# Enclosed motorised linear slide for machine builders

## Who needs it and why
Machine builders buy this slide complete and hang it under a beam in assembly and handling machines. They want one closed unit that moves a tool precisely, with no guide or drive of their own to align.

## What it must do
- Usable travel: at least 120 mm, horizontal
- Payload 10 kg; speed 250 mm/s
- Thrust 680 N continuous and 1,800 N in short peaks, up to 50 mm off the table's face
- Repeatability ±0.02 mm
- Keep out dry dust and light chips
- Take a full-speed run into its end stop, at continuous thrust, without damage
- Give a 24 V signal before each end stop, adjustable from outside
- No cable on the moving side

## What it must fit
- Beam 80 mm wide and 320 mm long, centred on six M6 screws, 100 mm apart along and 30 mm across, driven from the beam's side
- Tooling: eight M5 threads at ±30 and ±50 mm along, 47 mm apart across; two 5 H7 holes 80 mm apart in one of these rows
- Our standard servo: 200 W, 200 V, 3,000 rpm, 60 mm flange, 109 mm long
- Grease guns for DIN 3405 funnel nipples, at one point

## Size and mass
- Whole unit, without its leads, within 440 x 180 mm in plan
- Apart from the drive, no wider than 80 mm
- Beam to table face: 55 mm at most
- 5.5 kg at most, with motor

## Business
- 300 a year
- Works cost below €900; tooling below €30,000 in all
- Made by our precision machining and assembly shop, where two fitters can give each unit four hours
- Drive adjustment and switch changes with the slide left on its beam

The designer's answer:

**Thrust, speed and a 440 mm limit**

I start with the power. 680 N at 250 mm/s is 170 W, so a 200 W motor leaves 15 % for losses. A toothed belt pulling the table directly, on a pulley of 14.3 mm radius, would need 9.7 N m. The servo gives 0.64, so a reducer of about 15:1 would have to be bought and housed. A ball screw of 5 mm lead does the reduction itself: 3,000 rpm x 5 mm is 250 mm/s, and 0.64 N m x 2π / 0.005 m x 0.85 is 684 N. The motor's peak of 1.91 N m gives 2,040 N. I choose a 12 x 5 screw without backlash for the repeatability, rolled and not ground for the cost.

The motor would naturally sit in line with the screw. The slide measures 174 mm from its middle to the idle end and 180 mm to the drive neck, so with the motor behind it comes to 463 mm before any coupling. Cutting the travel to the minimum saves only 12 mm. So the motor folds back beside the body, on a 1:1 belt with 75 mm between centres. That makes 397.5 mm overall and about 159 mm across, screw heads included. The motor stands 5 mm clear of the beam's edge, or 3 mm with the belt at its slackest.

**A channel that is its own rail**

Two bought miniature rails with 27 mm carriages, side by side with a 23 mm nut, take 77 mm before covers and clearances, and the limit is 80. I make the frame the rail instead. It is a C45 channel, 60 mm wide, with raceways induction hardened and ground into its inner walls and the screw lying between them. Its length adds up: 142 mm of travel from buffer to buffer, 112 mm over the two runners and 23 mm of buffer at each end make 300 mm.

Two identical runners of 16MnCr5, case hardened and ground, stand 76 mm apart. Each has two circuits of 22 balls of 4 mm, nine of them loaded. The worst case is peak thrust 50 mm off the table, which is 78 mm from the screw: 2,040 x 78 / 76 is 2,090 N on each runner. Over 18 balls at 45 degrees that is 165 N a ball, and I estimate 220 N with uneven sharing. A ball reaches 4,200 MPa only at about 1,470 N. Balls are bought in gauges 2 µm apart, so the preload is set by choosing balls and not by grinding to the last micron.

The frame weighs about 1.6 kg and the motor 1 kg. To stay under 5.5 kg, the table, end blocks, covers and belt housing are aluminium.

**Holding the screw straight**

A matched pair of 7000 angular contact bearings in the drive block fixes the screw. I rate the pair at 2,700 N against 2,040 N peak. A 686 bearing floats at the idle end. Holding both bores to the guide's axis by tolerance alone would be expensive. Each end block therefore has 0.2 mm of play on its screws. The fitter runs the carriage up to it, tightens it where it centres itself, then reams and pins it. That takes skilled time, and I accept it in exchange for ordinary machining.

The belt carries 75 N a span. At peak torque the pull is 1.91 / 0.0143 = 133 N, so the slack span still holds about 8 N when newly set; what is left once the belt has bedded in must be measured. The 150 N on the journal acts 35.5 mm beyond the middle of the fixed pair and would tilt it. A 696 bearing in a flange behind the pulley takes about 100 N of this. It is a third point of support on one shaft, so its flange is also centred on the journal and pinned, with the belt slack.

**Closing a slot that the table runs through**

Bellows would need folding room at both ends, and so a longer frame and screw. A stainless strip, 0.1 mm thick and 36 mm wide, covers the 26 mm slot and passes through the table. Magnetic tape holds it on the side covers. Acetal bars and end deflectors keep its bends at R40: 190,000 x 0.1 / 80 gives about 240 MPa, modest for spring steel. A lid closes the table over it. Each runner has rubber wipers at both ends.

One funnel nipple in the table's flank feeds a gallery to both runners and the nut. The switches are magnetic, in open slots on the cover beside the motor, with their magnet in the table, so no cable moves.

At full speed the moving parts hold about 1.8 J, mostly in rotation. The switches open 5 mm before the buffers. Allowing 1.25 mm for the amplifier to react, stopping takes 1.8 J / 3.75 mm = 480 N, which the motor has. If that fails, polyurethane buffers of about 930 N/mm give 2.8 mm under rated thrust.

**What 300 a year pays for**

The tooling money goes where shape repeats. Three profile dies make the two side covers and the belt housing; their screw ports and slots are open, so the dies stay simple. Three moulds make the return caps, sliding bars and deflectors, at 600 to 1,200 of each a year. Flat covers, plates, lid, wipers and strip are laser cut, with no tools. Table, end blocks and support flange are milled, the bearing ring and spacer turned, the strip clamps sawn from bar. Motor, screw, bearings, belt, pulleys and switches are bought.

**Assembly and service**

The runners are filled with balls, closed, and joined to nut and screw. The set slides into the frame from one end. Drive block, fixed bearings, covers and idle block follow, then the table. After the blocks are pinned, the strip goes through the table, is drawn to 30 N and clamped. The belt housing, motor, belt and support flange follow, then the remaining covers and the switches.

For tensioning, four screws release the belt cover and lay both spans open. With the motor's own screws loosened, a screw through the end cover draws the motor outward until a span sounds 300 Hz. Switches are set from outside; the magnet sits off centre so that neither switch's screw hides behind the motor. Changing the belt is slower, because the support flange must come off its pins.

**Check against the brief**

- Travel: met, 132 mm between switches for the 120 asked.
- Payload 10 kg: met; its 98 N is small beside the 2,090 N that peak thrust puts on each runner.
- Speed: met, 250 mm/s at 3,000 rpm.
- Continuous thrust: missed. 684 N leaves almost nothing for the drag of wipers, strip and belt, and they take more than 4 N. A larger screw pulley would add thrust but take as much from the speed, so before release the buyer must say whether the drag comes off the 680 N or off the 250 mm/s. The model still has the 1:1 belt, without the larger pulley.
- Peak thrust: not fully shown. The motor gives 2,040 N for the 1,800, but the model has no load rating for the ball nut; its maker must confirm one.
- Repeatability: to be tested, after the lost motion of the belt between encoder and screw is worked out. Dust: to be tested.
- End stop at continuous thrust: to be tested. The buffer force is 930 x 2.8 = 2,600 N, close to the fixed pair's 2,700, so the buffer's rate and the ratings of the pair and the ball nut must be confirmed. At peak thrust the buffer gives about 5.1 mm and 4,800 N, which the pair is not rated for. The brief asks only for continuous thrust, but only the switches guard against the peak, so a torque limit near the ends must still be settled.
- End signals: to be tested, since the magnet's field at the farther switch is only an estimate.
- Still cables, one grease point: met.
- Beam, tooling and motor interfaces: met, with six M6 at 100 x 30 mm, M5 rows 47 mm apart, 5 H7 holes 80 mm apart and a 60 mm motor face.
- Plan size: met, 397.5 x 159 mm of 440 x 180. Body width: met, 69 mm of 80. Beam to table face: met, 48 mm of 55.
- Mass: met by estimate, 4.6 kg of 5.5.
- Works cost and tooling: not costed; both need quotes before release. Four hours' fitting: to be tested.
- Service on the beam: met for belt tension and switches.

Four limits belong in the customer's instructions. There is no brake, so the slide must lie flat. The M6 threads are 8.5 mm deep and open into the channel, with a runner 0.5 mm behind; screws must enter no more than 8 mm. The motor stands 2 mm beyond the table's face and the belt housing 4 mm, so a wide tooling plate needs a spacer. And the base holes are sealed only by their screws, so all six must be fitted.

design.py (build123d, millimetres) builds the pieces and their assembly, and ends with product, the parts list, where each made piece names the folder of its shop programs. Its other words: bodies: what moves as one, the first standing still; joins: how the copies of a body hold; joints: a tree, each at 0 in the pose drawn; stops: copies that meet at the end of a range; couples: gears, screws, belts and cables; cables: drawn only; order: each copy with the way it comes from, and how far; show: about six seconds of the product at work; stands: false if it is held, hung or bolted down; mounted: what a wall, door or bench holds; bends: pressed aside as the other moves; carries: the load of its use; yearly: how many are made in a year; spec: the ratings, loads, sizes and flows of such a product; drives: what moves each axis; tools: tool points with their payload; unit: two parts of one bought reducer or screw; tolerances: datums, sizes and fits that matter, by piece. Part 1 of 3:

FILE: design.py
"""Enclosed precision module, size 60, with a belt side drive. It lies base up, table down."""
import math

from build123d import *


# X runs along the travel toward the drive. Heights (_Z) count from the screw's axis, the base being on top.
AXIS_Z = 32  # the screw's axis above the floor
TABLE_AT = -1.5  # where the table stands
STROKE = 142  # from buffer to buffer; 132 between the limit switches
LEAD_IN = 0.5  # chamfer at bores, spigots and shaft ends
PITCH = {2.5: 0.45, 3: 0.5, 4: 0.7, 5: 0.8, 6: 1}
CLEAR = {2.5: 2.9, 3: 3.4, 4: 4.5}
REAM_STOCK, REAM_ROOM = 0.2, 0.5  # the drill under a reamer is that much smaller, and goes that much deeper
SINK_D = 6.8  # countersink for ISO 10642 M3

# Frame: a steel channel that is its own guide rail
FRAME_L, FRAME_W, BASE_Z = 300, 60, 20
WALL_Z, FLOOR_Z, CHANNEL_W, FLOOR_R = -3, 11.5, 45, 1
RELIEF_W, RELIEF_DEEP = 18, 0.3  # the band between the two ground lands of the base
TROUGH_W, TROUGH_DEEP = 12, 1.5  # room for the ball nut and the runners' ribs
MOUNT_PITCH, MOUNT_ROWS, MOUNT_THREAD = 100, 30, 6  # six M6, bolted 6 to 8 deep from the machine's side
MOUNTS = [(i * MOUNT_PITCH, s * MOUNT_ROWS / 2) for i in (-1, 0, 1) for s in (-1, 1)]
CORNER_SCREWS = [(s * 26, 15.5) for s in (-1, 1)]  # M4, end block to frame
EDGE_Y = 26.75
WALL_SCREWS = [(s * EDGE_Y, 0) for s in (-1, 1)]  # M3, end block to frame
PORT_Z = -7.5
COVER_SCREWS = [(s * EDGE_Y, PORT_Z) for s in (-1, 1)]  # M3, end block to side cover
DOWELS, DOWEL_D, DOWEL_L = [(s * 26, 8.5) for s in (-1, 1)], 3, 16  # they pin an end block once it is aligned to the screw
END_THREAD = 10.5

# Ball guide: gothic arches, four contacts at 45 degrees. A ball bears 1470 N at 4200 MPa; peak thrust 50 above the table puts 220 N on it.
BALL_D, BALL_Y, BALL_Z = 4, 22.25, 3.5  # each unit is measured and filled with the gauge of ball that gives 2 to 4 um of preload
ARCH_R = 0.52 * BALL_D
ARCH_OFF = (ARCH_R - BALL_D / 2) / math.sqrt(2)  # from the ball's centre to a flank's, each way
FRAME_ENTRY = [(2, 0), (0, 0.3)]  # lead-in for balls and wipers: (distance from the end, relief)
RUNNER_ENTRY = [(3, 0), (0.5, 0.02), (0, 0.12)]  # crowning, so that a ball takes its load gradually
FRAME_ROOT, RUNNER_ROOT = (1.6, 25.5), (1, 20.05)  # grooves at the roots: width, y of the floor; scoops and retaining wires run in the frame's
TURN_R, RETURN_D = 3.25, 4.3  # turn of the ball circuit, return bore
TURN_Y, RETURN_Y, RETURN_EDGE = BALL_Y - TURN_R, BALL_Y - 2 * TURN_R, 0.3
GUIDE_R, GUIDE_L = 1, 3.6  # half-round rib on the runner's end, the inner wall of a turn
ROW_BALLS, ROW_PITCH, TURN_ANGLE = 9, 4.1, 40  # two more balls in each turn

# Runners, return caps and wipers
RUNNER_L, RUNNER_W, RUNNER_X = 36, 44, 38
KEEL_Z, SHOULDER_Z, NECK_W = 11, -2.5, 24
RIB_W, RIB_T = TROUGH_W - 1, TROUGH_DEEP  # runs in the frame's trough, and thickens the wall of the nut's thread
RUNNER_BORE, NUT_THREAD, NUT_THREAD_DEEP, NUT_CORE_DEEP = 13.5, 20, 11.5, 13  # M20 x 1
RING_D, RING_L, NUT_FEED_D, NUT_FEED_X = 20.4, 3, 1.5, -16.2  # grease ring round the nut's nose, and the way to it
RUNNER_SCREWS, RUNNER_THREAD = [(x, s * y) for x, y in ((-13, 9), (4, 8)) for s in (-1, 1)], 6.1
PIN_AT, PIN_D, PIN_L, PIN_DEEP, PIN_ROOM = (-6.7, 6.2), 4, 8, 5, 0.5
CAP_SCREWS, CAP_THREAD = [(s * 18, 8.3) for s in (-1, 1)], 4.5
CAP_T, CAP_BORE, CAP_OUTER, CAP_MOUTH, CAP_INSET, CAP_GAP = 6.5, 24.6, 29, 15, 0.2, 0.15
CAP_CORES, CAP_CORE_D = [(s * y, z) for y, z in ((13.2, 8.2), (14.6, -0.6)) for s in (-1, 1)], 1.8
PEGS, PEG_D, PEG_L, PEG_PLAY = [(s * 18.5, -0.4) for s in (-1, 1)], 2, 1.5, 0.06  # they set a cap's turns to the raceways
SCOOP_X, SCOOP_W, SCOOP_Y, CHEEK_X = 1.5, 1, 24.6, 3  # the scoop's lip dips into the frame's root groove, and meets a ball at 17 degrees
WIRE_D, WIRE_R, WIRE_Y, HOOK_Y = 0.5, 1, 24.85, 21.5  # retaining wire outside each loaded row; its hooks stand in the wiper plates
WIRE_BED, HOOK_HOLE = (1, 0.8), {"wiper": 1.5, "plate": 1}  # its bed in the cap's face: width, depth
WIPER_T, WIPER_PRESS, PLATE_T = 1, 0.1, 1
FEED_X, FEED_Y, FEED_D, FEED_GROOVE = -2.5, 9.5, 2, 1  # grease ways to both ball circuits

# Table and the way of the sealing strip through it
TABLE_L, TABLE_W, TABLE_Z, FACE_Z, TABLE_EDGE, TABLE_CORNER = 130, 57, -16, -28, 0.5, 1
TUNNEL_W, TUNNEL_Z, WEB_L, WEB_R = 37, -22, 81, 3.5
SHELF_L, SHELF_Z = 95, -19  # the web's ends step down under the strip's ramps; the screws' heads bear at this level
NOTCH_W, NOTCH_R = 7, 1.6  # in each shelf, for the gallery's drill
TABLE_BORE = 8.2
WORK_HOLES, WORK_THREAD = [(i * x, s * 23.5) for x in (30, 50) for i in (-1, 1) for s in (-1, 1)], 8  # M5
WORK_PINS, WORK_PIN_D, WORK_PIN_DEEP = [(i * 40, 23.5) for i in (-1, 1)], 5, 7  # 5 H7
LID_T, LID_W, LID_Z, LID_SLOT_W, LID_SLOT_T = 1, 39, -26, 39.4, 1.2
BAR_T, BAR_Y, BAR_TAIL, BAR_FOOT, BAR_NOSE = 3, 15.5, 2, 9.5, 15.5  # sliding bars; lengths from the crest
BED_W, BED_Z, BAR_FOOT_H = 2.9, -17.5, 4  # the strip bears the bars into their beds
GATE_L, GATE_DEEP = 4.4, 0.6  # recess in a bar's foot for the gate's vestige
FLANK_PLUGS, FLANK_THREAD = [(-17, -22.5), (-5.5, -22.5), (5, -19)], 5.2  # two spare threads, and the mouth of the cross grease way
NIPPLE_AT = (9.5, -22.5)
GREASE_D = 4 - PITCH[4]  # cross way and link: the tap drill of their M4 plugs runs on
LINK_AT = ((FLANK_PLUGS[-1][0] + NIPPLE_AT[0]) / 2, -22.7)  # midway between the nipple's hole and the cross way, and open to both
LINK_DEEP, LINK_THREAD = 10.8, 4.2  # it runs past the whole of the cross way; an M4 plug shuts it
GALLERY_Z, GALLERY_D, GALLERY_SEAT, GALLERY_SEAT_L = FLANK_PLUGS[-1][1], 3.8, BALL_D - 0.04, 3.2  # runs through the web to both runners; two balls shut it
MAGNET_AT, MAGNET_D, MAGNET_T = (-14, -21.5), 8, 5  # NdFeB, in the flank that faces the switches; off centre, so that no switch's screw lies behind the motor
DEFLECTOR_T, DEFLECTOR_R, DEFLECTOR_EDGE, DRAFT = 7, 4, 1.5, 3
TONGUE_L, TONGUE_W, TONGUE_Z = 7, 36.4, -19.2  # carries the sole on into the table's window
DEFLECTOR_SCREWS, DEFLECTOR_THREAD = [(s * 21.8, -22) for s in (-1, 1)], 7.2
CORING_W, CORING_H, CORING_Z, CORING_DEEP, CORING_RIB = 10.4, 6.2, -22.3, 4.8, 1.3  # pockets in the deflector's back
HEAD_BORE, HEAD_DEEP = {3: 6.4, 4: 8}, {3: 3.4, 4: 4.3}
STRIP_W, STRIP_T, STRIP_R, STRIP_RISE, STRIP_L = 36, 0.1, 40, 8.5, 316  # bars and soles hold every bend to this radius: 240 MPa
STRIP_SLOT, SOLE_GAP = 1.5, 0.3  # slots let the strip be drawn taut before it is clamped
STRIP_ANGLE = math.radians(20)  # slope of a ramp
RAMP_FOOT = TABLE_L / 2 + DEFLECTOR_T
BEND_L, BEND_H = STRIP_R * math.sin(STRIP_ANGLE), STRIP_R * (1 - math.cos(STRIP_ANGLE))
SLOPE_L = (STRIP_RISE - 2 * BEND_H) / math.tan(STRIP_ANGLE)
RAMP_TOP = RAMP_FOOT - 2 * BEND_L - SLOPE_L
CLAMP_L, CLAMP_W, CLAMP_T = 8.5, 52, 4.5
CLAMP_SCREWS, CLAMP_THREAD = [(CLAMP_L / 2, s * 13.5) for s in (-1, 1)], 6.4

# Side covers
COVER_Y, COVER_Z, SKIRT_Y, SKIRT_Z, SKIRT_EDGE = 32, -15, 30.15, 13, (31, 11.3)
FLUTE_Z, FLUTE_DEEP = (-5, -7.3), 0.5
SHOULDER = [(32, -8.5), (30, -12.8), (24.5, -15)]
SLOT_W, LIP_T = 26, 2.4
RAIL_Y, RAIL_Z, RAIL_EDGE = (31, 37), (-7, -19.5), 0.5  # the far cover's rail for the limit switches
C_SLOTS, C_SLOT_D, C_SLOT_MOUTH = [(34.6, -16), (34.6, -10.5)], 4.2, 3  # C-slots for 4 mm sensors, open to the outside and at both ends
TAPE_Y, TAPE_W, TAPE_T = 15.8, 3, 1  # magnetic strip
PAD_Y, PAD_Z = 23, WALL_Z - 0.1  # bears on the frame's wall when the lip is pressed
PORT_MOUTH = 60  # the screw port is open toward the inside over this angle
COVER_L, COVER_THREAD = FRAME_L - 0.06, 10
SWITCH_D, SWITCH_L, LEAD_D = 4, 25, 3
SWITCH_REACH = (19, 14)  # a switch reads the field along its slot, and opens this far ahead of the magnet: idle end, drive end
SWITCH_X = [MAGNET_AT[0] + i * (STROKE / 2 - 5 + reach) for i, reach in zip((-1, 1), SWITCH_REACH)]  # a switch trips 5 short of its buffer
LEAD_CLIP_L = 10
LABEL_L, LABEL_H, LABEL_T, LABEL_AT = 45, 10.5, 0.2, (119.5, 1.5)

# End blocks; X counts outward from the frame's end
FLANGE_T, FLANGE_W, FLANGE_Z, FLANGE_EDGE = 11, 59, 19, 3.5
BOSS_L, BOSS_W, BOSS_H, BOSS_EDGE = 13, 26, 22, 1
NECK_L, NECK_Y, NECK_H, NECK_EDGE = 19, 38, 30, 3
SPIGOT_D, SPIGOT_L, SPIGOT_PLAY = 30, 2.5, 0.04
NECK_SCREWS, NECK_THREAD = [(i * 15, s * 11) for i in (-1, 1) for s in (-1, 1)], 10.7
BUFFER_D, BUFFER_BORE, BUFFER_SEAT, BUFFER_SEAT_D = 22, 14.5, 3, 21.6  # seated, the bore is 13.9 and passes over the floating bearing
BUFFER_L = BUFFER_SEAT + (FRAME_L - STROKE - RUNNER_L) / 2 - RUNNER_X
FIXED = (10, 26, 8)  # angular contact bearing 7000: bore, outside, width; the pair bears 2700 N of thrust
FIXED_X, FIXED_RELIEF, COLLAR_BORE = 6.5, 22, 13
FLOATING = (6, 13, 5)  # bearing 686
OUTBOARD = (6, 15, 5)  # bearing 696 in the support flange
FLOATING_X, FLOATING_DEEP = 12, 21.5
RETAINER_THREAD, RETAINER_CORE, RETAINER_L, RETAINER_NOSE, RETAINER_TAP = 27, 26.15, 10, 3, 8.2  # M27 x 1; the bearings pass its core
RETAINER_BORE, RETAINER_PINS, RETAINER_PIN_D, RETAINER_PIN_DEEP = 16.5, 21, 2, 3
SPACER_D, SPACER_L, LOCK_L, LOCK_AF = 14.5, 10.5, 8, 16

# Ball screw 12 x 5 with a screw-in nut
SCREW_D, LEAD, GROOVE_R, GROOVE_DEEP = 12, 5, 1.1, 0.9
THREAD_FROM, THREAD_TURNS = -158, 61
NUT_D, NUT_L, NUT_NOSE, NUT_NECK = 23, 26, 10, 18.4
JOURNAL_D = 8  # under the pulley
CLIP_D, CLIP_T = 5, 0.7  # DIN 6799

# Belt side drive; X counts from the housing's front face
HOUSING_X = FRAME_L / 2 + FLANGE_T + NECK_L
HOUSING_T, HOUSING_H, HOUSING_Y, HOUSING_EDGE = 37, 64, (-37, 115), 3.5
CENTRES, ADJUST = 75, 2  # motor to screw, and the motor's travel each way for tensioning
FRONT_T, POCKET_H, POCKET_X, ROOM_H = 6.5, 57, 13.5, 50
LIP_X, WINDOW_H, RECESS_H, RECESS_DEEP = 29.3, 38, 53, 3.2
END_COVER_T, END_COVER_INSET, END_SCREWS, END_COVER_THREAD = 2, 1, [(22, s * 28) for s in (-1, 1)], 7
BACK_T, BACK_H, BACK_BORE = 3, 52.6, 25
BACK_GAP, BACK_EDGE = 0.3, 6  # round each of the two back covers; from its ends to its screws
SUPPORT_T, SUPPORT_Y, SUPPORT_HUB, SUPPORT_HUB_L = 6.5, (-26, 13), 21, 2
SUPPORT_SCREWS, SUPPORT_THREAD = [(sum(SUPPORT_Y) / 2 + i * 11, s * 29.2) for i in (-1, 1) for s in (-1, 1)], 8
SUPPORT_PINS = [(sum(SUPPORT_Y) / 2, z) for _, z in SUPPORT_SCREWS[:2]]  # they pin the flange once it is centred on the journal
PULLEY_COVER_Y, BELT_COVER_Y = (HOUSING_Y[0], SUPPORT_Y[1]), (SUPPORT_Y[1], HOUSING_Y[1])  # the belt cover lifts off beside the flange
PULLEY_COVER_SCREWS, BELT_COVER_SCREWS = ([(y, s * 22) for y in (a + BACK_EDGE, b - BACK_EDGE) for s in (-1, 1)] for a, b in (PULLEY_COVER_Y, BELT_COVER_Y))
BACK_SCREWS = PULLEY_COVER_SCREWS + BELT_COVER_SCREWS
TENSION_T, TENSION_Y, TENSION_H, TENSION_BORE, TENSION_THREAD = 6, (-30, 33), 56.4, 36, 9.5
TEETH, BELT_PITCH, BELT_W, BELT_BACK, BELT_TOOTH = 18, 5, 9, 1.7, (3, 2.05)  # HTD 5M
PULLEY_D = TEETH * BELT_PITCH / math.pi - 1.14
GAP_W, GAP_DEEP, TIP_R = 3.3, 2.2, 0.45  # the pulley's tooth gaps
PULLEY_W, RIM_D, RIM_T, HUB_D, HUB_L = 11, 33, 1.2, 23, 8
BELT_X, BELT_FLOAT = 15.5, 0.5
MOTOR_KEY, SCREW_KEY = (4, 20, 1.5, 7), (2, 16, 0.8, 17.5)  # DIN 6885: side, length, height over the shaft, start
KEY_ROOM = 0.3

# Servo motor; X counts from its flange face
MOTOR_W, MOTOR_L, MOTOR_FLANGE, MOTOR_BODY, MOTOR_SHIELD, MOTOR_FLUTE, SEAM = 60, 109, 7.5, 63, 68.5, 10.5, 0.4
PILOT_D, PILOT_L, SHAFT_D, SHAFT_L, BOLT_CIRCLE = 50, 3, 11, 30, 70  # the standard face of a 60 mm servo
MOTOR_SCREWS = [(i * BOLT_CIRCLE / 8**0.5, s * BOLT_CIRCLE / 8**0.5) for i in (-1, 1) for s in (-1, 1)]
OUTLET_W, OUTLET_X, OUTLET_H, CABLE_D = 24, (-65.5, -34), 11, 6.5
HOOD = [(-94.5, 0), (-81, 9), (-69.5, 0)]  # outlet of the encoder lead
PLUG_EAR, PLUG_SCREW_Z = 12, 9  # cable clamps
POWER_PLUG, POWER_PLUG_AT = 63, (22.5, 199, 13.5, -8.5)  # length; place and heading of its cable end
SIGNAL_PLUG, SIGNAL_PLUG_AT = 73, (58, 221, PLUG_EAR, -22)
SENSOR_PLUG, SENSOR_PLUG_D, SENSOR_PLUGS_AT = 36, 10, [(280, -112, -30), (290, -78, -25)]

DOWN, UP = (Align.CENTER, Align.CENTER, Align.MAX), (Align.CENTER, Align.CENTER, Align.MIN)


# ---------------------------------------------------------------- shared features

def facing(point, way):
    """A place whose Z points along way."""
    return Plane(origin=point, z_dir=way).location


def on_end(x, spots, way=1):
    """Places (y, z) on a face across X that looks along way."""
    return [facing((x, y, z), (way, 0, 0)) for y, z in spots]


def on_flat(z, spots, way=1):
    return [facing((x, y, z), (0, 0, way)) for x, y in spots]


def on_side(y, spots, way=1):
    return [facing((x, y, z), (0, way, 0)) for x, z in spots]


def pilot_depth(size, thread):
    """How deep the tap drill goes under a blind thread."""
    return thread + 2 * PITCH[size]


def holes(places, d, depth):
    with Locations(*places):
        Cylinder(d / 2, depth, align=DOWN, mode=Mode.SUBTRACT)


def tapped(places, size, thread):
    holes(places, size, thread)
    holes(places, size - PITCH[size], pilot_depth(size, thread))


def reamed(places, d, depth):
    holes(places, d, depth)
    holes(places, d - REAM_STOCK, depth + REAM_ROOM)


def countersunk(places, depth):
    holes(places, CLEAR[3], depth)
    with Locations(*places):
        Cone(CLEAR[3] / 2, SINK_D / 2, (SINK_D - CLEAR[3]) / 2, align=DOWN, mode=Mode.SUBTRACT)


def counterbored(places, size, depth):
    holes(places, CLEAR[size], depth)
    holes(places, HEAD_BORE[size], HEAD_DEEP[size])


def outline(points, mode=Mode.ADD):
    area = sum(a[0] * b[1] - b[0] * a[1] for a, b in zip(points, points[1:] + points[:1]))
    Polygon(*(points if area > 0 else points[::-1]), align=None, mode=mode)


def both_sides(half):
    """The whole of an outline that is symmetric about its second axis."""
    return half + [(-u, v) for u, v in half[::-1]]


def span(u0, u1, v0, v1, mode=Mode.ADD):
    outline([(u0, v0), (u1, v0), (u1, v1), (u0, v1)], mode)


def turned(profile, mode=Mode.ADD):
    """Revolves (diameter, z) corners about Z."""
    with BuildSketch(Plane.XZ) as section:
        outline([(d / 2, z) for d, z in profile])
    revolve(section.sketch, Axis.Z, mode=mode)


def turned_x(profile, mode=Mode.ADD):
    """Revolves (diameter, x) corners about X."""
    with BuildSketch(Plane.XY) as section:
        outline([(x, d / 2) for d, x in profile])
    revolve(section.sketch, Axis.X, mode=mode)


def ring_profile(bore, outside, length, edge):
    c = 2 * edge
    return [(bore + c, 0), (outside - c, 0), (outside, edge), (outside, length - edge), (outside - c, length),
            (bore + c, length), (bore, length - edge), (bore, edge)]


def arch(x, y, relief):
    """Section of a gothic arch: two arcs whose centres lie beyond the ball's."""
    r = ARCH_R + relief
    tips = [(y + i * math.sqrt(r**2 - ARCH_OFF**2), BALL_Z) for i in (-1, 1)]
    with BuildSketch(Plane.YZ.offset(x), mode=Mode.PRIVATE) as section:
        with BuildLine():
            RadiusArc(*tips, r)
            RadiusArc(*tips[::-1], r)
        make_face()
    return section.sketch


def raceways(length, way, entry, root):
    """Cuts both raceways with their entries and root grooves: outward in the frame (1), inward in a runner (-1)."""
    width, floor = root
    for s in (-1, 1):
        y = s * (BALL_Y - way * ARCH_OFF)
        extrude(arch(0, y, 0), length / 2 - entry[0][0], both=True, mode=Mode.SUBTRACT)
        for i in (-1, 1):
            loft([arch(i * (length / 2 - back), y, relief) for back, relief in entry], ruled=True, mode=Mode.SUBTRACT)
        with BuildSketch(Plane.YZ) as groove:
            span(s * BALL_Y, s * floor, BALL_Z - width / 2, BALL_Z + width / 2)
        extrude(groove.sketch, length / 2, both=True, mode=Mode.SUBTRACT)


# ---------------------------------------------------------------- frame and end blocks

DOWEL_DEEP = DOWEL_L - FLANGE_T + PIN_ROOM


def make_frame():
    with BuildPart() as frame:
        with BuildSketch(Plane.YZ) as section:
            span(-FRAME_W / 2, FRAME_W / 2, WALL_Z, BASE_Z)
            span(-CHANNEL_W / 2, CHANNEL_W / 2, WALL_Z, FLOOR_Z, Mode.SUBTRACT)
            fillet(section.vertices().group_by(Axis.Y)[1], FLOOR_R)
            span(-TROUGH_W / 2, TROUGH_W / 2, FLOOR_Z, FLOOR_Z + TROUGH_DEEP, Mode.SUBTRACT)
            span(-RELIEF_W / 2, RELIEF_W / 2, BASE_Z - RELIEF_DEEP, BASE_Z, Mode.SUBTRACT)
        extrude(amount=FRAME_L / 2, both=True)
        raceways(FRAME_L, 1, FRAME_ENTRY, FRAME_ROOT)
        holes(on_flat(BASE_Z, MOUNTS), MOUNT_THREAD, BASE_Z - FLOOR_Z)
        for way in (-1, 1):
            tapped(on_end(way * FRAME_L / 2, CORNER_SCREWS, way), 4, END_THREAD)
            tapped(on_end(way * FRAME_L / 2, WALL_SCREWS, way), 3, END_THREAD)
            reamed(on_end(way * FRAME_L / 2, DOWELS, way), DOWEL_D, DOWEL_DEEP)
    return frame.part


def flange_outline():
    y = FLANGE_W / 2
    return both_sides([(y, FLANGE_Z), (y, COVER_Z + FLANGE_EDGE), (y - FLANGE_EDGE, COVER_Z)])


def boss_outline(w, h, edge):
    return both_sides([(w / 2 - edge, h / 2), (w / 2, h / 2 - edge), (w / 2, edge - h / 2), (w / 2 - edge, -h / 2)])


BOSS, NECK = boss_outline(BOSS_W, BOSS_H, BOSS_EDGE), boss_outline(NECK_Y, NECK_H, NECK_EDGE)


def end_flange(boss, length):
    """What both end blocks share: the flange with its notched rim, and a boss of the given outline."""
    with BuildSketch(Plane.YZ) as rim:
        outline(flange_outline())
    extrude(rim.sketch, FLANGE_T)
    with BuildSketch(Plane.YZ.offset(FLANGE_T)) as post:
        outline(boss)
    extrude(post.sketch, length)
    counterbored(on_end(FLANGE_T, CORNER_SCREWS), 4, FLANGE_T)
    with BuildSketch(Plane.YZ.offset(FLANGE_T)) as corners:  # these two counterbores run out at the corners
        for y, z in CORNER_SCREWS:
            span(y, math.copysign(FLANGE_W / 2, y), z, FLANGE_Z)
    extrude(corners.sketch, -HEAD_DEEP[4], mode=Mode.SUBTRACT)
    counterbored(on_end(FLANGE_T, WALL_SCREWS + COVER_SCREWS), 3, FLANGE_T)
    holes(on_end(FLANGE_T, DOWELS), DOWEL_D, FLANGE_T)
    tapped(on_flat(COVER_Z, CLAMP_SCREWS, -1), 3, CLAMP_THREAD)
    turned_x([(0, 0), (BUFFER_SEAT_D + 2 * LEAD_IN, 0), (BUFFER_SEAT_D, LEAD_IN), (BUFFER_SEAT_D, BUFFER_SEAT), (0, BUFFER_SEAT)], Mode.SUBTRACT)


def make_idle_block():
    d = FLOATING[1]
    with BuildPart() as block:
        end_flange(BOSS, BOSS_L)
        turned_x([(0, BUFFER_SEAT), (d + 2 * LEAD_IN, BUFFER_SEAT), (d, BUFFER_SEAT + LEAD_IN), (d, FLOATING_DEEP), (0, FLOATING_DEEP)], Mode.SUBTRACT)
    return block.part


def make_drive_block():
    face = FLANGE_T + NECK_L
    end, spigot, core = face + SPIGOT_L, SPIGOT_D - SPIGOT_PLAY, RETAINER_CORE
    _, d, width = FIXED
    mouth = FIXED_X + 2 * width + LEAD_IN
    with BuildPart() as block:
        end_flange(NECK, NECK_L)
        turned_x([(0, face), (spigot, face), (spigot, end - LEAD_IN), (spigot - 2 * LEAD_IN, end), (0, end)])
        turned_x([(0, 0), (COLLAR_BORE, 0), (COLLAR_BORE, FIXED_X - 1), (FIXED_RELIEF, FIXED_X - 1), (FIXED_RELIEF, FIXED_X), (d, FIXED_X),
                  (d, mouth), (core, mouth), (core, end - RETAINER_TAP), (RETAINER_THREAD, end - RETAINER_TAP),
                  (RETAINER_THREAD, end), (0, end)], Mode.SUBTRACT)
        tapped(on_end(face, NECK_SCREWS), 4, NECK_THREAD)
    return block.part


def tube(d, bore, length):
    with BuildSketch() as ring:
        Circle(d / 2)
        Circle(bore / 2, mode=Mode.SUBTRACT)
    extrude(ring.sketch, length)


def make_buffer():
    """Polyurethane, 55 Shore D, about 930 N/mm. From full speed with the payload (1.8 J) it gives 2 mm coasting, 2.8 under rated
    and 5.1 under peak thrust; the deflector has 7 mm to the strip clamp."""
    with BuildPart() as buffer:
        tube(BUFFER_D, BUFFER_BORE, BUFFER_L)
    return buffer.part


NOSE_D = RETAINER_THREAD - 1.4  # under the thread's root
RETAINER_PROFILE = [(FIXED_RELIEF, 0), (NOSE_D - 0.6, 0), (NOSE_D, 0.3), (NOSE_D, RETAINER_NOSE), (RETAINER_THREAD, RETAINER_NOSE + 0.7),
                    (RETAINER_THREAD, RETAINER_L - LEAD_IN), (RETAINER_THREAD - 2 * LEAD_IN, RETAINER_L),
                    (RETAINER_BORE, RETAINER_L), (RETAINER_BORE, 1), (FIXED_RELIEF, 1)]
RETAINER_HOLES = [(s * RETAINER_PINS / 2, 0) for s in (-1, 1)]


def make_retainer():
    """Threaded ring that clamps the outer rings of the fixed bearings; a pin spanner turns it."""
    with BuildPart() as ring:
        turned(RETAINER_PROFILE)
        holes(on_flat(RETAINER_L, RETAINER_HOLES), RETAINER_PIN_D, RETAINER_PIN_DEEP)
    return ring.part


SPACER_BORE = FIXED[0] + 0.1


def make_spacer():
    with BuildPart() as spacer:
        turned(ring_profile(SPACER_BORE, SPACER_D, SPACER_L, 0.3))
    return spacer.part


# ---------------------------------------------------------------- covers and strip

FLUTED_FLANK = [(COVER_Y, FLUTE_Z[0]), (COVER_Y - FLUTE_DEEP, FLUTE_Z[0] - FLUTE_DEEP), (COVER_Y - FLUTE_DEEP, FLUTE_Z[1] + FLUTE_DEEP), (COVER_Y, FLUTE_Z[1]), *SHOULDER]
RAIL_FLANK = [(COVER_Y, RAIL_Z[0]), (RAIL_Y[1] - RAIL_EDGE, RAIL_Z[0]), (RAIL_Y[1], RAIL_Z[0] - RAIL_EDGE), (RAIL_Y[1], RAIL_Z[1] + RAIL_EDGE),
              (RAIL_Y[1] - RAIL_EDGE, RAIL_Z[1]), (RAIL_Y[0], RAIL_Z[1]), (RAIL_Y[0], COVER_Z)]


def cover_section(flank, slots=()):
    """A cover's extruded profile as (y, z), as it stands on the +Y side."""
    lip, tape = COVER_Z + LIP_T, (TAPE_Y + TAPE_W / 2 + 0.1, TAPE_Y - TAPE_W / 2 - 0.1)
    flare = (EDGE_Y - PAD_Y) * math.tan(math.radians(PORT_MOUTH / 2))
    with BuildSketch(mode=Mode.PRIVATE) as section:
        outline([(SKIRT_Y, SKIRT_Z), (SKIRT_EDGE[0], SKIRT_Z), (COVER_Y, SKIRT_EDGE[1]), *flank,
                 (tape[0], COVER_Z), (tape[0], COVER_Z + TAPE_T + 0.1), (tape[1], COVER_Z + TAPE_T + 0.1), (tape[1], COVER_Z),
                 (SLOT_W / 2, COVER_Z), (SLOT_W / 2, lip), (PAD_Y, lip), (PAD_Y, PAD_Z), (SKIRT_Y, PAD_Z)])
        with Locations((EDGE_Y, PORT_Z)):
            Circle((3 - PITCH[3]) / 2, mode=Mode.SUBTRACT)  # screw port
        outline([(EDGE_Y, PORT_Z), (PAD_Y, PORT_Z + flare), (PAD_Y, PORT_Z - flare)], Mode.SUBTRACT)
        for y, z in slots:
            with Locations((y, z)):
                Circle(C_SLOT_D / 2, mode=Mode.SUBTRACT)
            span(y, RAIL_Y[1], z - C_SLOT_MOUTH / 2, z + C_SLOT_MOUTH / 2, Mode.SUBTRACT)
    return section.sketch


def cover(section):
    extrude(Plane.YZ * section, COVER_L / 2, both=True)
    for way in (-1, 1):
        holes(on_end(way * COVER_L / 2, [(EDGE_Y, PORT_Z)], way), 3, COVER_THREAD)


def make_side_cover():
    with BuildPart() as piece:
        cover(cover_section(FLUTED_FLANK))
    return piece.part


def make_switch_cover():
    """The cover on the motor's side. Each switch is set or changed from outside, and its lead lifts out of the slot."""
    with BuildPart() as piece:
        cover(cover_section(RAIL_FLANK, C_SLOTS))
    return piece.part


STRIP_HOLES = [(i * (FRAME_L / 2 + x), y) for i in (-1, 1) for x, y in CLAMP_SCREWS]


def make_strip():
    """Flat spring strip with rounded edges, drawn as the table lifts it off the covers. It passes the web by 0.7 and more."""
    def edge(t):
        off = t - STRIP_T / 2
        u, v = off * math.sin(STRIP_ANGLE), -off * math.cos(STRIP_ANGLE) - STRIP_T / 2
        ramp = [(RAMP_TOP, -STRIP_RISE - t), (RAMP_TOP + BEND_L + u, BEND_H - STRIP_RISE + v), (RAMP_FOOT - BEND_L + u, v - BEND_H), (RAMP_FOOT, -t)]
        for way in (-1, 1):
            top, knee, heel, foot = [(TABLE_AT + way * x, z) for x, z in ramp]
            TangentArc(top, knee, tangent=(way, 0))
            Line(knee, heel)
            TangentArc(foot, heel, tangent=(-way, 0))
            Line(foot, (way * STRIP_L / 2, -t))
        Line((TABLE_AT - RAMP_TOP, ramp[0][1]), (TABLE_AT + RAMP_TOP, ramp[0][1]))

    with BuildPart() as strip:
        with BuildSketch(Plane.XZ):
            with BuildLine():
                edge(0)
                edge(STRIP_T)
                for way in (-1, 1):
                    Line((way * STRIP_L / 2, 0), (way * STRIP_L / 2, -STRIP_T))
            make_face()
        extrude(amount=STRIP_W / 2, both=True)
        with BuildSketch():
            with Locations(*STRIP_HOLES):
                SlotCenterToCenter(STRIP_SLOT, CLEAR[3])
        extrude(amount=-STRIP_T, mode=Mode.SUBTRACT)
    return strip.part


def make_clamp():
    with BuildPart() as clamp:
        with BuildSketch():
            span(0, CLAMP_L, -CLAMP_W / 2, CLAMP_W / 2)
        extrude(amount=-CLAMP_T)
        countersunk(on_flat(-CLAMP_T, CLAMP_SCREWS, -1), CLAMP_T)
    return clamp.part


def make_label():
    with BuildPart() as label:
        with BuildSketch():
            RectangleRounded(LABEL_L, LABEL_H, 1)
        extrude(amount=LABEL_T)
    return label.part


# ---------------------------------------------------------------- carriage

RISERS, RISER_DEEP = [(FEED_X, s * FEED_Y) for s in (-1, 1)], BALL_Z + FEED_D - TABLE_Z
RETURNS = [(s * RETURN_Y, BALL_Z) for s in (-1, 1)]


def make_runner():
    """Both runners are alike; the ball nut screws into the inner end (-X) of one."""
    end = RUNNER_L / 2
    with BuildPart() as runner:
        with BuildSketch(Plane.YZ) as section:
            span(-RUNNER_W / 2, RUNNER_W / 2, SHOULDER_Z, KEEL_Z)
            span(-NECK_W / 2, NECK_W / 2, TABLE_Z, SHOULDER_Z)
            fillet(section.vertices().group_by(Axis.Y)[1].sort_by(Axis.X)[1:3], FLOOR_R)
            span(-RIB_W / 2, RIB_W / 2, KEEL_Z, KEEL_Z + RIB_T)
            with Locations(*RETURNS):
                Circle(RETURN_D / 2, mode=Mode.SUBTRACT)
            Circle(RUNNER_BORE / 2, mode=Mode.SUBTRACT)
        extrude(amount=end, both=True)
        raceways(RUNNER_L, -1, RUNNER_ENTRY, RUNNER_ROOT)
        holes(on_end(-end, [(0, 0)], -1), RING_D, RING_L)
        holes(on_end(-end, [(0, 0)], -1), NUT_THREAD, NUT_THREAD_DEEP)
        holes(on_end(-end, [(0, 0)], -1), NUT_THREAD - 1, NUT_CORE_DEEP)
        for way in (-1, 1):
            for y, z in RETURNS:  # the mouths are chamfered on the side away from the ribs
                with Locations(Plane(origin=(way * end, y, z), x_dir=(0, 0, way * math.copysign(1, y)), z_dir=(way, 0, 0))):
                    Cone(RETURN_D / 2, RETURN_D / 2 + RETURN_EDGE, RETURN_EDGE, 180, align=(Align.CENTER, Align.MIN, Align.MAX), mode=Mode.SUBTRACT)
            with BuildSketch(Plane.XY.offset(BALL_Z)):
                with Locations(*[(way * end, s * TURN_Y) for s in (-1, 1)]):
                    Circle(GUIDE_R)
                span(-end, end, -RUNNER_W, RUNNER_W, Mode.SUBTRACT)
            extrude(amount=GUIDE_L / 2, both=True)
            tapped(on_end(way * end, CAP_SCREWS, way), 2.5, CAP_THREAD)
            holes(on_end(way * end, PEGS, way), PEG_D, PEG_L + PIN_ROOM)
            holes(on_side(way * RUNNER_W / 2, [(FEED_X, BALL_Z)], way), FEED_D, RUNNER_W / 2 - FEED_Y)
        tapped(on_flat(TABLE_Z, RUNNER_SCREWS, -1), 4, RUNNER_THREAD)
        reamed(on_flat(TABLE_Z, [PIN_AT], -1), PIN_D, PIN_DEEP + PIN_ROOM)
        with BuildSketch(Plane.XY.offset(TABLE_Z)):  # the table shuts this groove
            with Locations((FEED_X, 0)):
                SlotCenterToCenter(2 * FEED_Y, FEED_D, rotation=90)
        extrude(amount=FEED_GROOVE, mode=Mode.SUBTRACT)
        holes(on_flat(TABLE_Z, RISERS, -1), FEED_D, RISER_DEEP)
        holes(on_flat(TABLE_Z, [(NUT_FEED_X, 0)], -1), NUT_FEED_D, -TABLE_Z)  # the table feeds this one only on the runner with the nut
    return runner.part


def cap_sketch(plane, gap, crest=None, inset=0.0):
    """Horseshoe round the screw, with a tongue that stands gap off each raceway of the frame, and a rib up to crest in its root groove."""
    side, r, rib = RUNNER_W / 2 - CAP_INSET - inset, BALL_D / 2 - gap - inset, FRAME_ROOT[0] / 2 - gap - inset
    with BuildSketch(plane, mode=Mode.PRIVATE) as shoe:
        span(-side, side, SHOULDER_Z + CAP_INSET + inset, KEEL_Z - CAP_INSET - inset)
        with Locations((0, BALL_Z)):
            SlotCenterToCenter(2 * BALL_Y, 2 * r)
            if crest:
                Rectangle(2 * (crest - inset), 2 * rib)
        Circle(CAP_OUTER / 2 - inset)
        span(-RUNNER_W, RUNNER_W, KEEL_Z - CAP_INSET - inset, BASE_Z, Mode.SUBTRACT)
        Circle(CAP_BORE / 2 + inset, mode=Mode.SUBTRACT)
        span(-CAP_MOUTH / 2 - inset, CAP_MOUTH / 2 + inset, 0, BASE_Z, Mode.SUBTRACT)
    return shoe.sketch


def cap_body():
    width, deep = WIRE_BED
    with BuildPart() as body:
        loft([cap_sketch(Plane.YZ.offset(x), CAP_GAP, SCOOP_Y, x * math.tan(math.radians(DRAFT))) for x in (0, CAP_T)], ruled=True)
        with BuildSketch(Plane.YZ.offset(CAP_T)):
            for s in (-1, 1):
                span(s * (HOOK_Y - width / 2), s * FRAME_W / 2, BALL_Z - width / 2, BALL_Z + width / 2)
        extrude(amount=-deep, mode=Mode.SUBTRACT)
    return body.part


def make_return_cap():
    """Scoops the balls out of the raceway and turns them round the runner's rib into the return bore."""
    body = cap_body()
    with BuildPart() as cap:
        add(body)
        for s in (-1, 1):
            centre, flank = (0, s * TURN_Y, BALL_Z), s * (RUNNER_W / 2 - 0.6)
            with BuildSketch(Plane(origin=centre, x_dir=(-1, 0, 0), z_dir=(0, 1, 0))) as turn:
                SlotCenterToCenter(2 * TURN_R, RETURN_D)
                span(-2 * TURN_R, 0, -RETURN_D, RETURN_D, Mode.SUBTRACT)
            revolve(turn.sketch, Axis(centre, (0, 0, 1)), mode=Mode.SUBTRACT)
            with BuildSketch(Plane.XY.offset(BALL_Z)) as mouth:
                span(-1, SCOOP_X, flank, s * FRAME_W)
            extrude(mouth.sketch, RETURN_D / 2 + 1, both=True, mode=Mode.SUBTRACT)
            for way in (-1, 1):  # the cheeks stand back on both sides of the lip
                with BuildSketch(Plane.XY.offset(BALL_Z + way * SCOOP_W / 2)) as cheek:
                    with Locations(centre[:2]):
                        Circle(TURN_R + RETURN_D / 2 + 0.05)
                    span(-1, CHEEK_X, -FRAME_W, FRAME_W)
                    span(-1, CAP_T, flank, s * FRAME_W, Mode.INTERSECT)
                extrude(cheek.sketch, (RETURN_D - SCOOP_W) / 2 + 1, dir=(0, 0, way), mode=Mode.SUBTRACT)
        holes(on_end(CAP_T, CAP_SCREWS), CLEAR[2.5], CAP_T)
        holes(on_end(0, CAP_CORES, -1), CAP_CORE_D, CAP_T - 1.5)
        with Locations(*on_end(0, PEGS, -1)):
            Cylinder((PEG_D - PEG_PLAY) / 2, PEG_L, align=UP)
        chamfer(cap.edges().group_by(Axis.X)[0], 0.3)
    return cap.part


HOOKS = [(s * HOOK_Y, BALL_Z) for s in (-1, 1)]
HOOK_X, HOOK_END = RUNNER_L / 2 + CAP_T - WIRE_D / 2 - 0.05, RUNNER_L / 2 + CAP_T + WIPER_T + PLATE_T + 0.3


def make_ball_retainer():
    """Spring wire that keeps a loaded row of balls in its runner while that is out of the frame."""
    corners = [(-HOOK_END, HOOK_Y), (-HOOK_X, HOOK_Y), (-HOOK_X, WIRE_Y), (HOOK_X, WIRE_Y), (HOOK_X, HOOK_Y), (HOOK_END, HOOK_Y)]
    with BuildPart() as wire:
        with BuildLine() as way:
            FilletPolyline(*corners, radius=WIRE_R)
        with BuildSketch(Plane(origin=(*corners[0], 0), z_dir=(1, 0, 0))):
            Circle(WIRE_D / 2)
        sweep(path=way.line)
    return wire.part


def make_wiper():
    with BuildPart() as wiper:
        extrude(cap_sketch(Plane.XY, -WIPER_PRESS, FRAME_ROOT[1]), WIPER_T)
        holes(on_flat(WIPER_T, CAP_SCREWS), CLEAR[2.5], WIPER_T)
        holes(on_flat(WIPER_T, HOOKS), HOOK_HOLE["wiper"], WIPER_T)
    return wiper.part


def make_wiper_plate():
    with BuildPart() as plate:
        extrude(cap_sketch(Plane.XY, 0.4), PLATE_T)
        holes(on_flat(PLATE_T, CAP_SCREWS), CLEAR[2.5], PLATE_T)
        holes(on_flat(PLATE_T, HOOKS), HOOK_HOLE["plate"], PLATE_T)
    return plate.part


TABLE_SCREWS = [(i * (RUNNER_X + x), y) for i in (-1, 1) for x, y in RUNNER_SCREWS]
TABLE_PINS = [(i * (RUNNER_X + PIN_AT[0]), i * PIN_AT[1]) for i in (1, -1)]
OUTLETS = [(i * (RUNNER_X + FEED_X), 0) for i in (-1, 1)] + [(RUNNER_X + NUT_FEED_X, 0)]  # to both guides, and to the nut
BED_L, BEDS = BAR_TAIL + BAR_FOOT, [(i * (RAMP_TOP + (BAR_FOOT - BAR_TAIL) / 2), s * BAR_Y) for i in (-1, 1) for s in (-1, 1)]
TABLE_PLAN = boss_outline(TABLE_L, TABLE_W, TABLE_CORNER)
GALLERY_ENDS = [place for way in (1, -1) for place in on_end(way * WEB_L / 2, [(0, GALLERY_Z)], way)]


def make_table():
    y, e = TABLE_W / 2, TABLE_EDGE
    with BuildPart() as table:
        with BuildSketch(Plane.YZ):
            outline(both_sides([(y, TABLE_Z), (y, FACE_Z + e), (y - e, FACE_Z)]))
            span(-TUNNEL_W / 2, TUNNEL_W / 2, FACE_Z, TUNNEL_Z, Mode.SUBTRACT)
            span(-LID_SLOT_W / 2, LID_SLOT_W / 2, LID_Z - LID_SLOT_T / 2, LID_Z + LID_SLOT_T / 2, Mode.SUBTRACT)
        extrude(amount=TABLE_L / 2, both=True)
        with BuildSketch(Plane.XY.offset(FACE_Z)):
            outline(TABLE_PLAN)
        extrude(amount=TABLE_Z - FACE_Z, mode=Mode.INTERSECT)
        # The steps down to the shelves, the windows through which the strip enters, and the notches
        for start, width, r, z in ((WEB_L, TUNNEL_W, WEB_R, SHELF_Z), (SHELF_L, TUNNEL_W, WEB_R, TABLE_Z), (WEB_L, NOTCH_W, NOTCH_R, TABLE_Z)):
            with BuildSketch(Plane.XY.offset(z)):
                with Locations(*[(i * (start + TUNNEL_W) / 2, 0) for i in (-1, 1)]):
                    RectangleRounded(TUNNEL_W, width, r)
            extrude(amount=FACE_Z - z, mode=Mode.SUBTRACT)
        with BuildSketch(Plane.XY.offset(TUNNEL_Z)):  # beds of the sliding bars
            with Locations(*BEDS):
                SlotCenterToCenter(BED_L, BED_W)
        extrude(amount=BED_Z - TUNNEL_Z, mode=Mode.SUBTRACT)
        holes(on_flat(TUNNEL_Z, TABLE_SCREWS, -1), CLEAR[4], TABLE_Z - TUNNEL_Z)
        holes(on_flat(TUNNEL_Z, TABLE_SCREWS, -1), TABLE_BORE, SHELF_Z - TUNNEL_Z)
        reamed(on_flat(TABLE_Z, TABLE_PINS), PIN_D, PIN_L - PIN_DEEP + PIN_ROOM)
        tapped(on_flat(FACE_Z, WORK_HOLES, -1), 5, WORK_THREAD)
        reamed(on_flat(FACE_Z, WORK_PINS, -1), WORK_PIN_D, WORK_PIN_DEEP)
        for way in (-1, 1):
            tapped(on_end(way * TABLE_L / 2, DEFLECTOR_SCREWS, way), 3, DEFLECTOR_THREAD)
        tapped(on_side(-y, FLANK_PLUGS + [NIPPLE_AT], -1), 4, FLANK_THREAD)
        holes(on_side(-y, FLANK_PLUGS[-1:], -1), GREASE_D, y)
        holes(on_flat(FACE_Z, [LINK_AT], -1), GREASE_D, LINK_DEEP)
        holes(on_flat(FACE_Z, [LINK_AT], -1), 4, LINK_THREAD)
        holes(GALLERY_ENDS[:1], GALLERY_D, WEB_L)
        holes(GALLERY_ENDS, GALLERY_SEAT, GALLERY_SEAT_L)
        holes(on_flat(TABLE_Z, OUTLETS), FEED_D, TABLE_Z - GALLERY_Z)
        holes(on_side(y, [MAGNET_AT]), MAGNET_D + 0.1, MAGNET_T)
    return table.part


LID_L = TABLE_L - 1


def make_lid():
    """Acetal, so that a slack strip may touch it."""
    with BuildPart() as lid:
        with BuildSketch():
            RectangleRounded(LID_L, LID_W, 1)
        extrude(amount=LID_T)
    return lid.part


DEFLECTOR_Z = COVER_Z - STRIP_T - SOLE_GAP  # its sole, at the outer face
SOLE_RISE = STRIP_R - math.sqrt(STRIP_R**2 - DEFLECTOR_T**2)


def deflector_body():
    face, draft = FACE_Z + TABLE_EDGE, (DEFLECTOR_T - DEFLECTOR_EDGE) * math.tan(math.radians(DRAFT))
    with BuildPart() as piece:
        with BuildSketch(Plane.XZ):
            with BuildLine():
                TangentArc((DEFLECTOR_T, DEFLECTOR_Z), (0, DEFLECTOR_Z - SOLE_RISE), tangent=(-1, 0))
                Polyline((0, DEFLECTOR_Z - SOLE_RISE), (0, face), (DEFLECTOR_T - DEFLECTOR_EDGE, face + draft),
                         (DEFLECTOR_T, face + DEFLECTOR_EDGE), (DEFLECTOR_T, DEFLECTOR_Z))
            make_face()
        extrude(amount=TABLE_W / 2, both=True)
        with BuildSketch(Plane.XY.offset(FACE_Z)):
            RectangleRounded(2 * DEFLECTOR_T, TABLE_W, DEFLECTOR_R)
        extrude(amount=-FACE_Z, mode=Mode.INTERSECT)
        holes(on_end(DEFLECTOR_T, DEFLECTOR_SCREWS), HEAD_BORE[3], HEAD_DEEP[3])
    return piece.part


def make_deflector():
    """End piece of the table: its curved sole lays the strip back onto the covers."""
    body = deflector_body()
    with BuildPart() as piece:
        add(body)
        with BuildPart():  # the tongue
            with BuildSketch(Plane.YZ):
                span(-TONGUE_W / 2, TONGUE_W / 2, TONGUE_Z, DEFLECTOR_Z)
            extrude(amount=-TONGUE_L, taper=1.5)
            with Locations((DEFLECTOR_T, 0, DEFLECTOR_Z - STRIP_R)):
                Cylinder(STRIP_R, TABLE_W, rotation=(90, 0, 0), mode=Mode.INTERSECT)
        holes(on_end(0, DEFLECTOR_SCREWS, -1), CLEAR[3], DEFLECTOR_T)
        with BuildSketch(Plane.YZ):
            with Locations((0, CORING_Z)):
                with GridLocations(CORING_W + CORING_RIB, 0, 3, 1):
                    RectangleRounded(CORING_W, CORING_H, 1)
        extrude(amount=CORING_DEEP, taper=DRAFT, mode=Mode.SUBTRACT)
        with BuildSketch(Plane.YZ):
            with Locations(*[(s * (TABLE_W / 2 - 2.5), DEFLECTOR_SCREWS[0][1]) for s in (-1, 1)]):
                SlotOverall(CORING_H, 2, rotation=90)
        extrude(amount=CORING_DEEP / 2, mode=Mode.SUBTRACT)
    return piece.part


CREST_Z = COVER_Z - STRIP_RISE
BAR_H, NOSE_Z = BED_Z - CREST_Z, CREST_Z - SHELF_Z + 0.2  # the nose stands just off the shelf


def make_sliding_bar():
    """Former under the strip's upper bend. Y runs outward from its crest, and Z toward the strip."""
    r = STRIP_R - STRIP_T / 2
    with BuildPart() as bar:
        with BuildSketch(Plane.YZ) as side:
            with BuildLine():
                back = TangentArc((0, 0), (BAR_NOSE, math.sqrt(r**2 - BAR_NOSE**2) - r), tangent=(1, 0))
                Polyline(back @ 1, (BAR_NOSE, NOSE_Z), (-BAR_TAIL, NOSE_Z), (-BAR_TAIL, 0), (0, 0))
            make_face()
            fillet(side.vertices().group_by(Axis.X)[-1], 0.5)
        extrude(amount=BAR_T / 2, both=True)
        with BuildSketch(Plane.XY.offset(-BAR_H)):  # the foot, 0.1 tight in its bed
            with Locations((0, (BAR_FOOT - BAR_TAIL) / 2)):
                SlotCenterToCenter(BED_L, BAR_T, rotation=90)
        extrude(amount=BAR_FOOT_H)
        with Locations((0, BAR_FOOT / 2, -BAR_H)):
            Box(BAR_T, GATE_L, GATE_DEEP, align=UP, mode=Mode.SUBTRACT)
    return bar.part


# ---------------------------------------------------------------- belt side drive

def housing_section():
    """Half of the housing's extruded profile, as (x, z)."""
    top, back = HOUSING_H / 2, HOUSING_T - RECESS_DEEP
    return [(0, top - HOUSING_EDGE), (HOUSING_EDGE, top), (HOUSING_T, top), (HOUSING_T, RECESS_H / 2), (back, RECESS_H / 2), (back, WINDOW_H / 2),
            (LIP_X, WINDOW_H / 2), (LIP_X, ROOM_H / 2), (POCKET_X + (POCKET_H - ROOM_H) / 2, ROOM_H / 2), (POCKET_X, POCKET_H / 2), (FRONT_T, POCKET_H / 2)]


HOUSING_PROFILE = housing_section() + [(x, -z) for x, z in housing_section()[::-1]]
PILOT_SLOT = PILOT_D + 0.1
SUPPORT_PIN_DEEP = DOWEL_L - SUPPORT_T + PIN_ROOM

def make_housing():
    near, far = HOUSING_Y
    with BuildPart() as housing:
        with BuildSketch(Plane.XZ.offset(-far)):
            outline(HOUSING_PROFILE)
        extrude(amount=far - near)
        with BuildSketch(Plane.YZ):
            with Locations((CENTRES, 0)):
                SlotCenterToCenter(2 * ADJUST, PILOT_SLOT)
            with Locations(*[(CENTRES + y, z) for y, z in MOTOR_SCREWS]):
                SlotCenterToCenter(2 * ADJUST, CLEAR[4])
        extrude(amount=FRONT_T, mode=Mode.SUBTRACT)
        turned_x([(0, 0), (SPIGOT_D + 2 * LEAD_IN, 0), (SPIGOT_D, LEAD_IN), (SPIGOT_D, FRONT_T), (0, FRONT_T)], Mode.SUBTRACT)
        holes(on_end(FRONT_T, NECK_SCREWS), CLEAR[4], FRONT_T)
        holes(on_end(HOUSING_T - RECESS_DEEP, BACK_SCREWS), 3, HOUSING_T - RECESS_DEEP - LIP_X)
        tapped(on_end(HOUSING_T, SUPPORT_SCREWS), 3, SUPPORT_THREAD)
        reamed(on_end(HOUSING_T, SUPPORT_PINS), DOWEL_D, SUPPORT_PIN_DEEP)
        tapped(on_side(near, END_SCREWS, -1) + on_side(far, END_SCREWS), 3, END_COVER_THREAD)
    return housing.part


TENSION_SCREW = (FRONT_T + TENSION_T / 2, 0)


def end_cover(spots):
    x, z, e = END_COVER_INSET, HOUSING_H / 2 - END_COVER_INSET / 4, HOUSING_EDGE
    half = [(x, z - e), (x + e, z), (HOUSING_T - e / 2, z), (HOUSING_T, z - e / 2)]
    with BuildSketch() as blank:
        outline(half + [(u, -v) for u, v in half[::-1]])
    extrude(blank.sketch, END_COVER_T)
    holes(on_flat(END_COVER_T, spots), CLEAR[3], END_COVER_T)


def make_end_cover():
    with BuildPart() as cover:
        end_cover(END_SCREWS)
    return cover.part


def make_tension_cover():
    """The end cover on the motor's side; the tensioning screw pulls against it."""
    with BuildPart() as cover:
        end_cover(END_SCREWS + [TENSION_SCREW])
    return cover.part


def back_cover(ends, screws):
    near, far = ends
    with BuildSketch() as blank:
        with Locations(((near + far) / 2, 0)):
            RectangleRounded(far - near - 2 * BACK_GAP, BACK_H, 1)
    extrude(blank.sketch, BACK_T)
    countersunk(on_flat(BACK_T, screws), BACK_T)


def make_belt_cover():
    """With it off, both spans of the belt lie open, and the support flange stays on."""
    with BuildPart() as cover:
        back_cover(BELT_COVER_Y, BELT_COVER_SCREWS)
    return cover.part


def make_pulley_cover():
    """Closes the housing under the support flange."""
    with BuildPart() as cover:
        back_cover(PULLEY_COVER_Y, PULLEY_COVER_SCREWS)
        with BuildSketch():  # notch round the hubs
            with Locations((BACK_BORE / 2, 0)):
                SlotCenterToCenter(BACK_BORE, BACK_BORE)
        extrude(amount=BACK_T, mode=Mode.SUBTRACT)
    return cover.part


def make_tension_plate():
    """The motor's screws go into this plate, which slides behind the housing's front wall."""
    with BuildPart() as plate:
        with BuildSketch():
            with Locations((sum(TENSION_Y) / 2, 0)):
                RectangleRounded(TENSION_Y[1] - TENSION_Y[0], TENSION_H, 2)
            Circle(TENSION_BORE / 2, mode=Mode.SUBTRACT)
        extrude(amount=TENSION_T)
        holes(on_flat(TENSION_T, MOTOR_SCREWS), 4, TENSION_T)
        tapped(on_end(TENSION_Y[1], [(0, TENSION_T / 2)]), 3, TENSION_THREAD)
    return plate.part


SUPPORT_BORE = OUTBOARD[1] + 0.03  # room for retaining compound
SUPPORT_SEAT, SUPPORT_RELIEF = OUTBOARD[2] - SUPPORT_HUB_L, (12, 1)


def make_support():
    """Carries the bearing that takes the belt's pull off the screw's journal."""
    d, hub = SUPPORT_BORE, -SUPPORT_HUB_L
    with BuildPart() as support:
        with BuildSketch(Plane.YZ):
            span(*SUPPORT_Y, -HOUSING_H / 2, HOUSING_H / 2)
        extrude(amount=SUPPORT_T)
        turned_x([(0, 0), (SUPPORT_HUB, 0), (SUPPORT_HUB, hub + LEAD_IN), (SUPPORT_HUB - 2 * LEAD_IN, hub), (0, hub)])
        turned_x([(0, hub), (d + 2 * LEAD_IN, hub), (d, hub + LEAD_IN), (d, SUPPORT_SEAT), (SUPPORT_RELIEF[0], SUPPORT_SEAT),
                  (SUPPORT_RELIEF[0], SUPPORT_SEAT + SUPPORT_RELIEF[1]), (0, SUPPORT_SEAT + SUPPORT_RELIEF[1])], Mode.SUBTRACT)
        counterbored(on_end(SUPPORT_T, SUPPORT_SCREWS), 3, SUPPORT_T)
        holes(on_end(SUPPORT_T, SUPPORT_PINS), DOWEL_D, SUPPORT_T)
    return support.part


# ---------------------------------------------------------------- bought units

GAP_R = PULLEY_D / 2 - GAP_DEEP + GAP_W / 2  # to the centres of the gaps' round floors
GAP_ANGLES = [90 + k * 360 / TEETH for k in range(TEETH)]
SET_SCREW_Z = -RIM_T - HUB_L / 2


def pulley(bore, key):
    """Teeth from z = 0 up, rim and hub below. The two pulleys have their rims on opposite sides of the belt."""
    back, c = -RIM_T - HUB_L, 2 * LEAD_IN
    turned([(0, back), (HUB_D - c, back), (HUB_D, back + LEAD_IN), (HUB_D, -RIM_T), (RIM_D, -RIM_T), (RIM_D, 0), (0, 0)])
    with BuildSketch() as teeth:
        Circle(PULLEY_D / 2)
        with PolarLocations(GAP_R + GAP_W / 2, TEETH, GAP_ANGLES[0]):
            SlotCenterToCenter(GAP_W, GAP_W, mode=Mode.SUBTRACT)
    with BuildPart(mode=Mode.PRIVATE) as ring:
        extrude(teeth.sketch, PULLEY_W)
        flanks = ring.faces().filter_by(GeomType.PLANE).filter_by(Axis.Z, reverse=True)
        fillet([flank.edges().filter_by(Axis.Z).sort_by_distance((0, 0, 0))[-1] for flank in flanks], TIP_R)
    add(ring.part)
    turned([(0, back), (bore + c, back), (bore, back + LEAD_IN), (bore, PULLEY_W - 0.3), (bore + 0.6, PULLEY_W), (0, PULLEY_W)], Mode.SUBTRACT)
    with BuildSketch() as keyway:
        span(0, bore / 2 + key[2] + KEY_ROOM, -key[0] / 2, key[0] / 2)
    extrude(keyway.sketch, PULLEY_W, both=True, mode=Mode.SUBTRACT)
    holes(on_end(HUB_D / 2, [(0, SET_SCREW_Z)]), 4, HUB_D / 2)


def make_motor_pulley():
    with BuildPart() as wheel:
        pulley(SHAFT_D, MOTOR_KEY)
    return wheel.part


def make_screw_pulley():
    with BuildPart() as wheel:
        pulley(JOURNAL_D, SCREW_KEY)
    return wheel.part


def make_belt():
    land, (width, height) = PULLEY_D / 2 + 0.02, BELT_TOOTH
    teeth = [Pos(0 if math.cos(math.radians(a)) < 1e-6 else CENTRES, 0) * Rot(0, 0, a) for a in GAP_ANGLES]
    teeth += [Pos(k * BELT_PITCH, 0) * Rot(0, 0, a) for k in range(1, CENTRES // BELT_PITCH + 1) for a in (90, 270)]
    with BuildPart() as belt:
        with BuildSketch():
            with Locations((CENTRES / 2, 0)):
                SlotCenterToCenter(CENTRES, 2 * (land + BELT_BACK))
                SlotCenterToCenter(CENTRES, 2 * land, mode=Mode.SUBTRACT)
            with Locations(*[tooth * Pos(land - height + (width + 0.6) / 2, 0) for tooth in teeth]):
                SlotCenterToCenter(0.6, width)
        extrude(amount=BELT_W)
    return belt.part


FIXED_AT = FRAME_L / 2 + FIXED_X
LOCK_AT = FIXED_AT + 2 * FIXED[2] + SPACER_L
PULLEY_AT = HOUSING_X + BELT_X + BELT_W + BELT_FLOAT  # the screw pulley's rim
SUPPORT_AT = HOUSING_X + HOUSING_T - SUPPORT_HUB_L
FLOATING_AT = -FRAME_L / 2 - FLOATING_X
CLIP_AT = FLOATING_AT - FLOATING[2]


def key_seat(shaft, key, x, way):
    side, length, proud, start = key
    with BuildSketch(Plane(origin=(x + start + length / 2, way * (shaft / 2 + proud - side), 0), x_dir=(1, 0, 0), z_dir=(0, way, 0))) as seat:
        SlotOverall(length, side)
    extrude(seat.sketch, side, mode=Mode.SUBTRACT)


def make_ball_screw():
    """Rolled screw with its ends machined: floating journal, thread, collar, bearing seat, M10 x 1, pulley journal, outboard journal."""
    small, seat, c = FLOATING[0], FIXED[0], LEAD_IN
    tail, shoulder, tip = CLIP_AT - 2.5, PULLEY_AT - PULLEY_W, SUPPORT_AT + OUTBOARD[2]
    step = SUPPORT_AT - 0.4
    centre = SCREW_D / 2 - GROOVE_DEEP + GROOVE_R
    with BuildPart() as screw:
        turned_x([(0, tail), (small - 2 * c, tail), (small, tail + c), (small, CLIP_AT - CLIP_T - 0.05), (CLIP_D, CLIP_AT - CLIP_T - 0.05), (CLIP_D, CLIP_AT),
                  (small, CLIP_AT), (small, FLOATING_AT), (8, FLOATING_AT), (8, THREAD_FROM + 2), (SCREW_D, THREAD_FROM + 4),
                  (SCREW_D, THREAD_FROM + THREAD_TURNS * LEAD - 4), (9.5, THREAD_FROM + THREAD_TURNS * LEAD - 2), (9.5, FIXED_AT - 5), (SCREW_D, FIXED_AT - 5),
                  (SCREW_D, FIXED_AT), (seat, FIXED_AT), (seat, shoulder - c), (seat - 2 * c, shoulder), (JOURNAL_D, shoulder),
                  (JOURNAL_D, step - c), (JOURNAL_D - 2 * c, step), (OUTBOARD[0], step), (OUTBOARD[0], tip - c), (OUTBOARD[0] - 2 * c, tip), (0, tip)])
        key_seat(JOURNAL_D, SCREW_KEY, HOUSING_X, -1)
        with BuildPart(mode=Mode.PRIVATE) as groove:
            with BuildSketch(Plane.XZ):
                with Locations((centre, 0)):
                    Circle(GROOVE_R)
            sweep(path=Edge.make_helix(LEAD, LEAD, centre), is_frenet=True)
        with Locations(*[Pos(THREAD_FROM + k * LEAD, 0, 0) * Rot(0, 90, 0) * Rot(0, 0, 45) for k in range(THREAD_TURNS)]):
            add(groove.part, mode=Mode.SUBTRACT)
    return screw.part
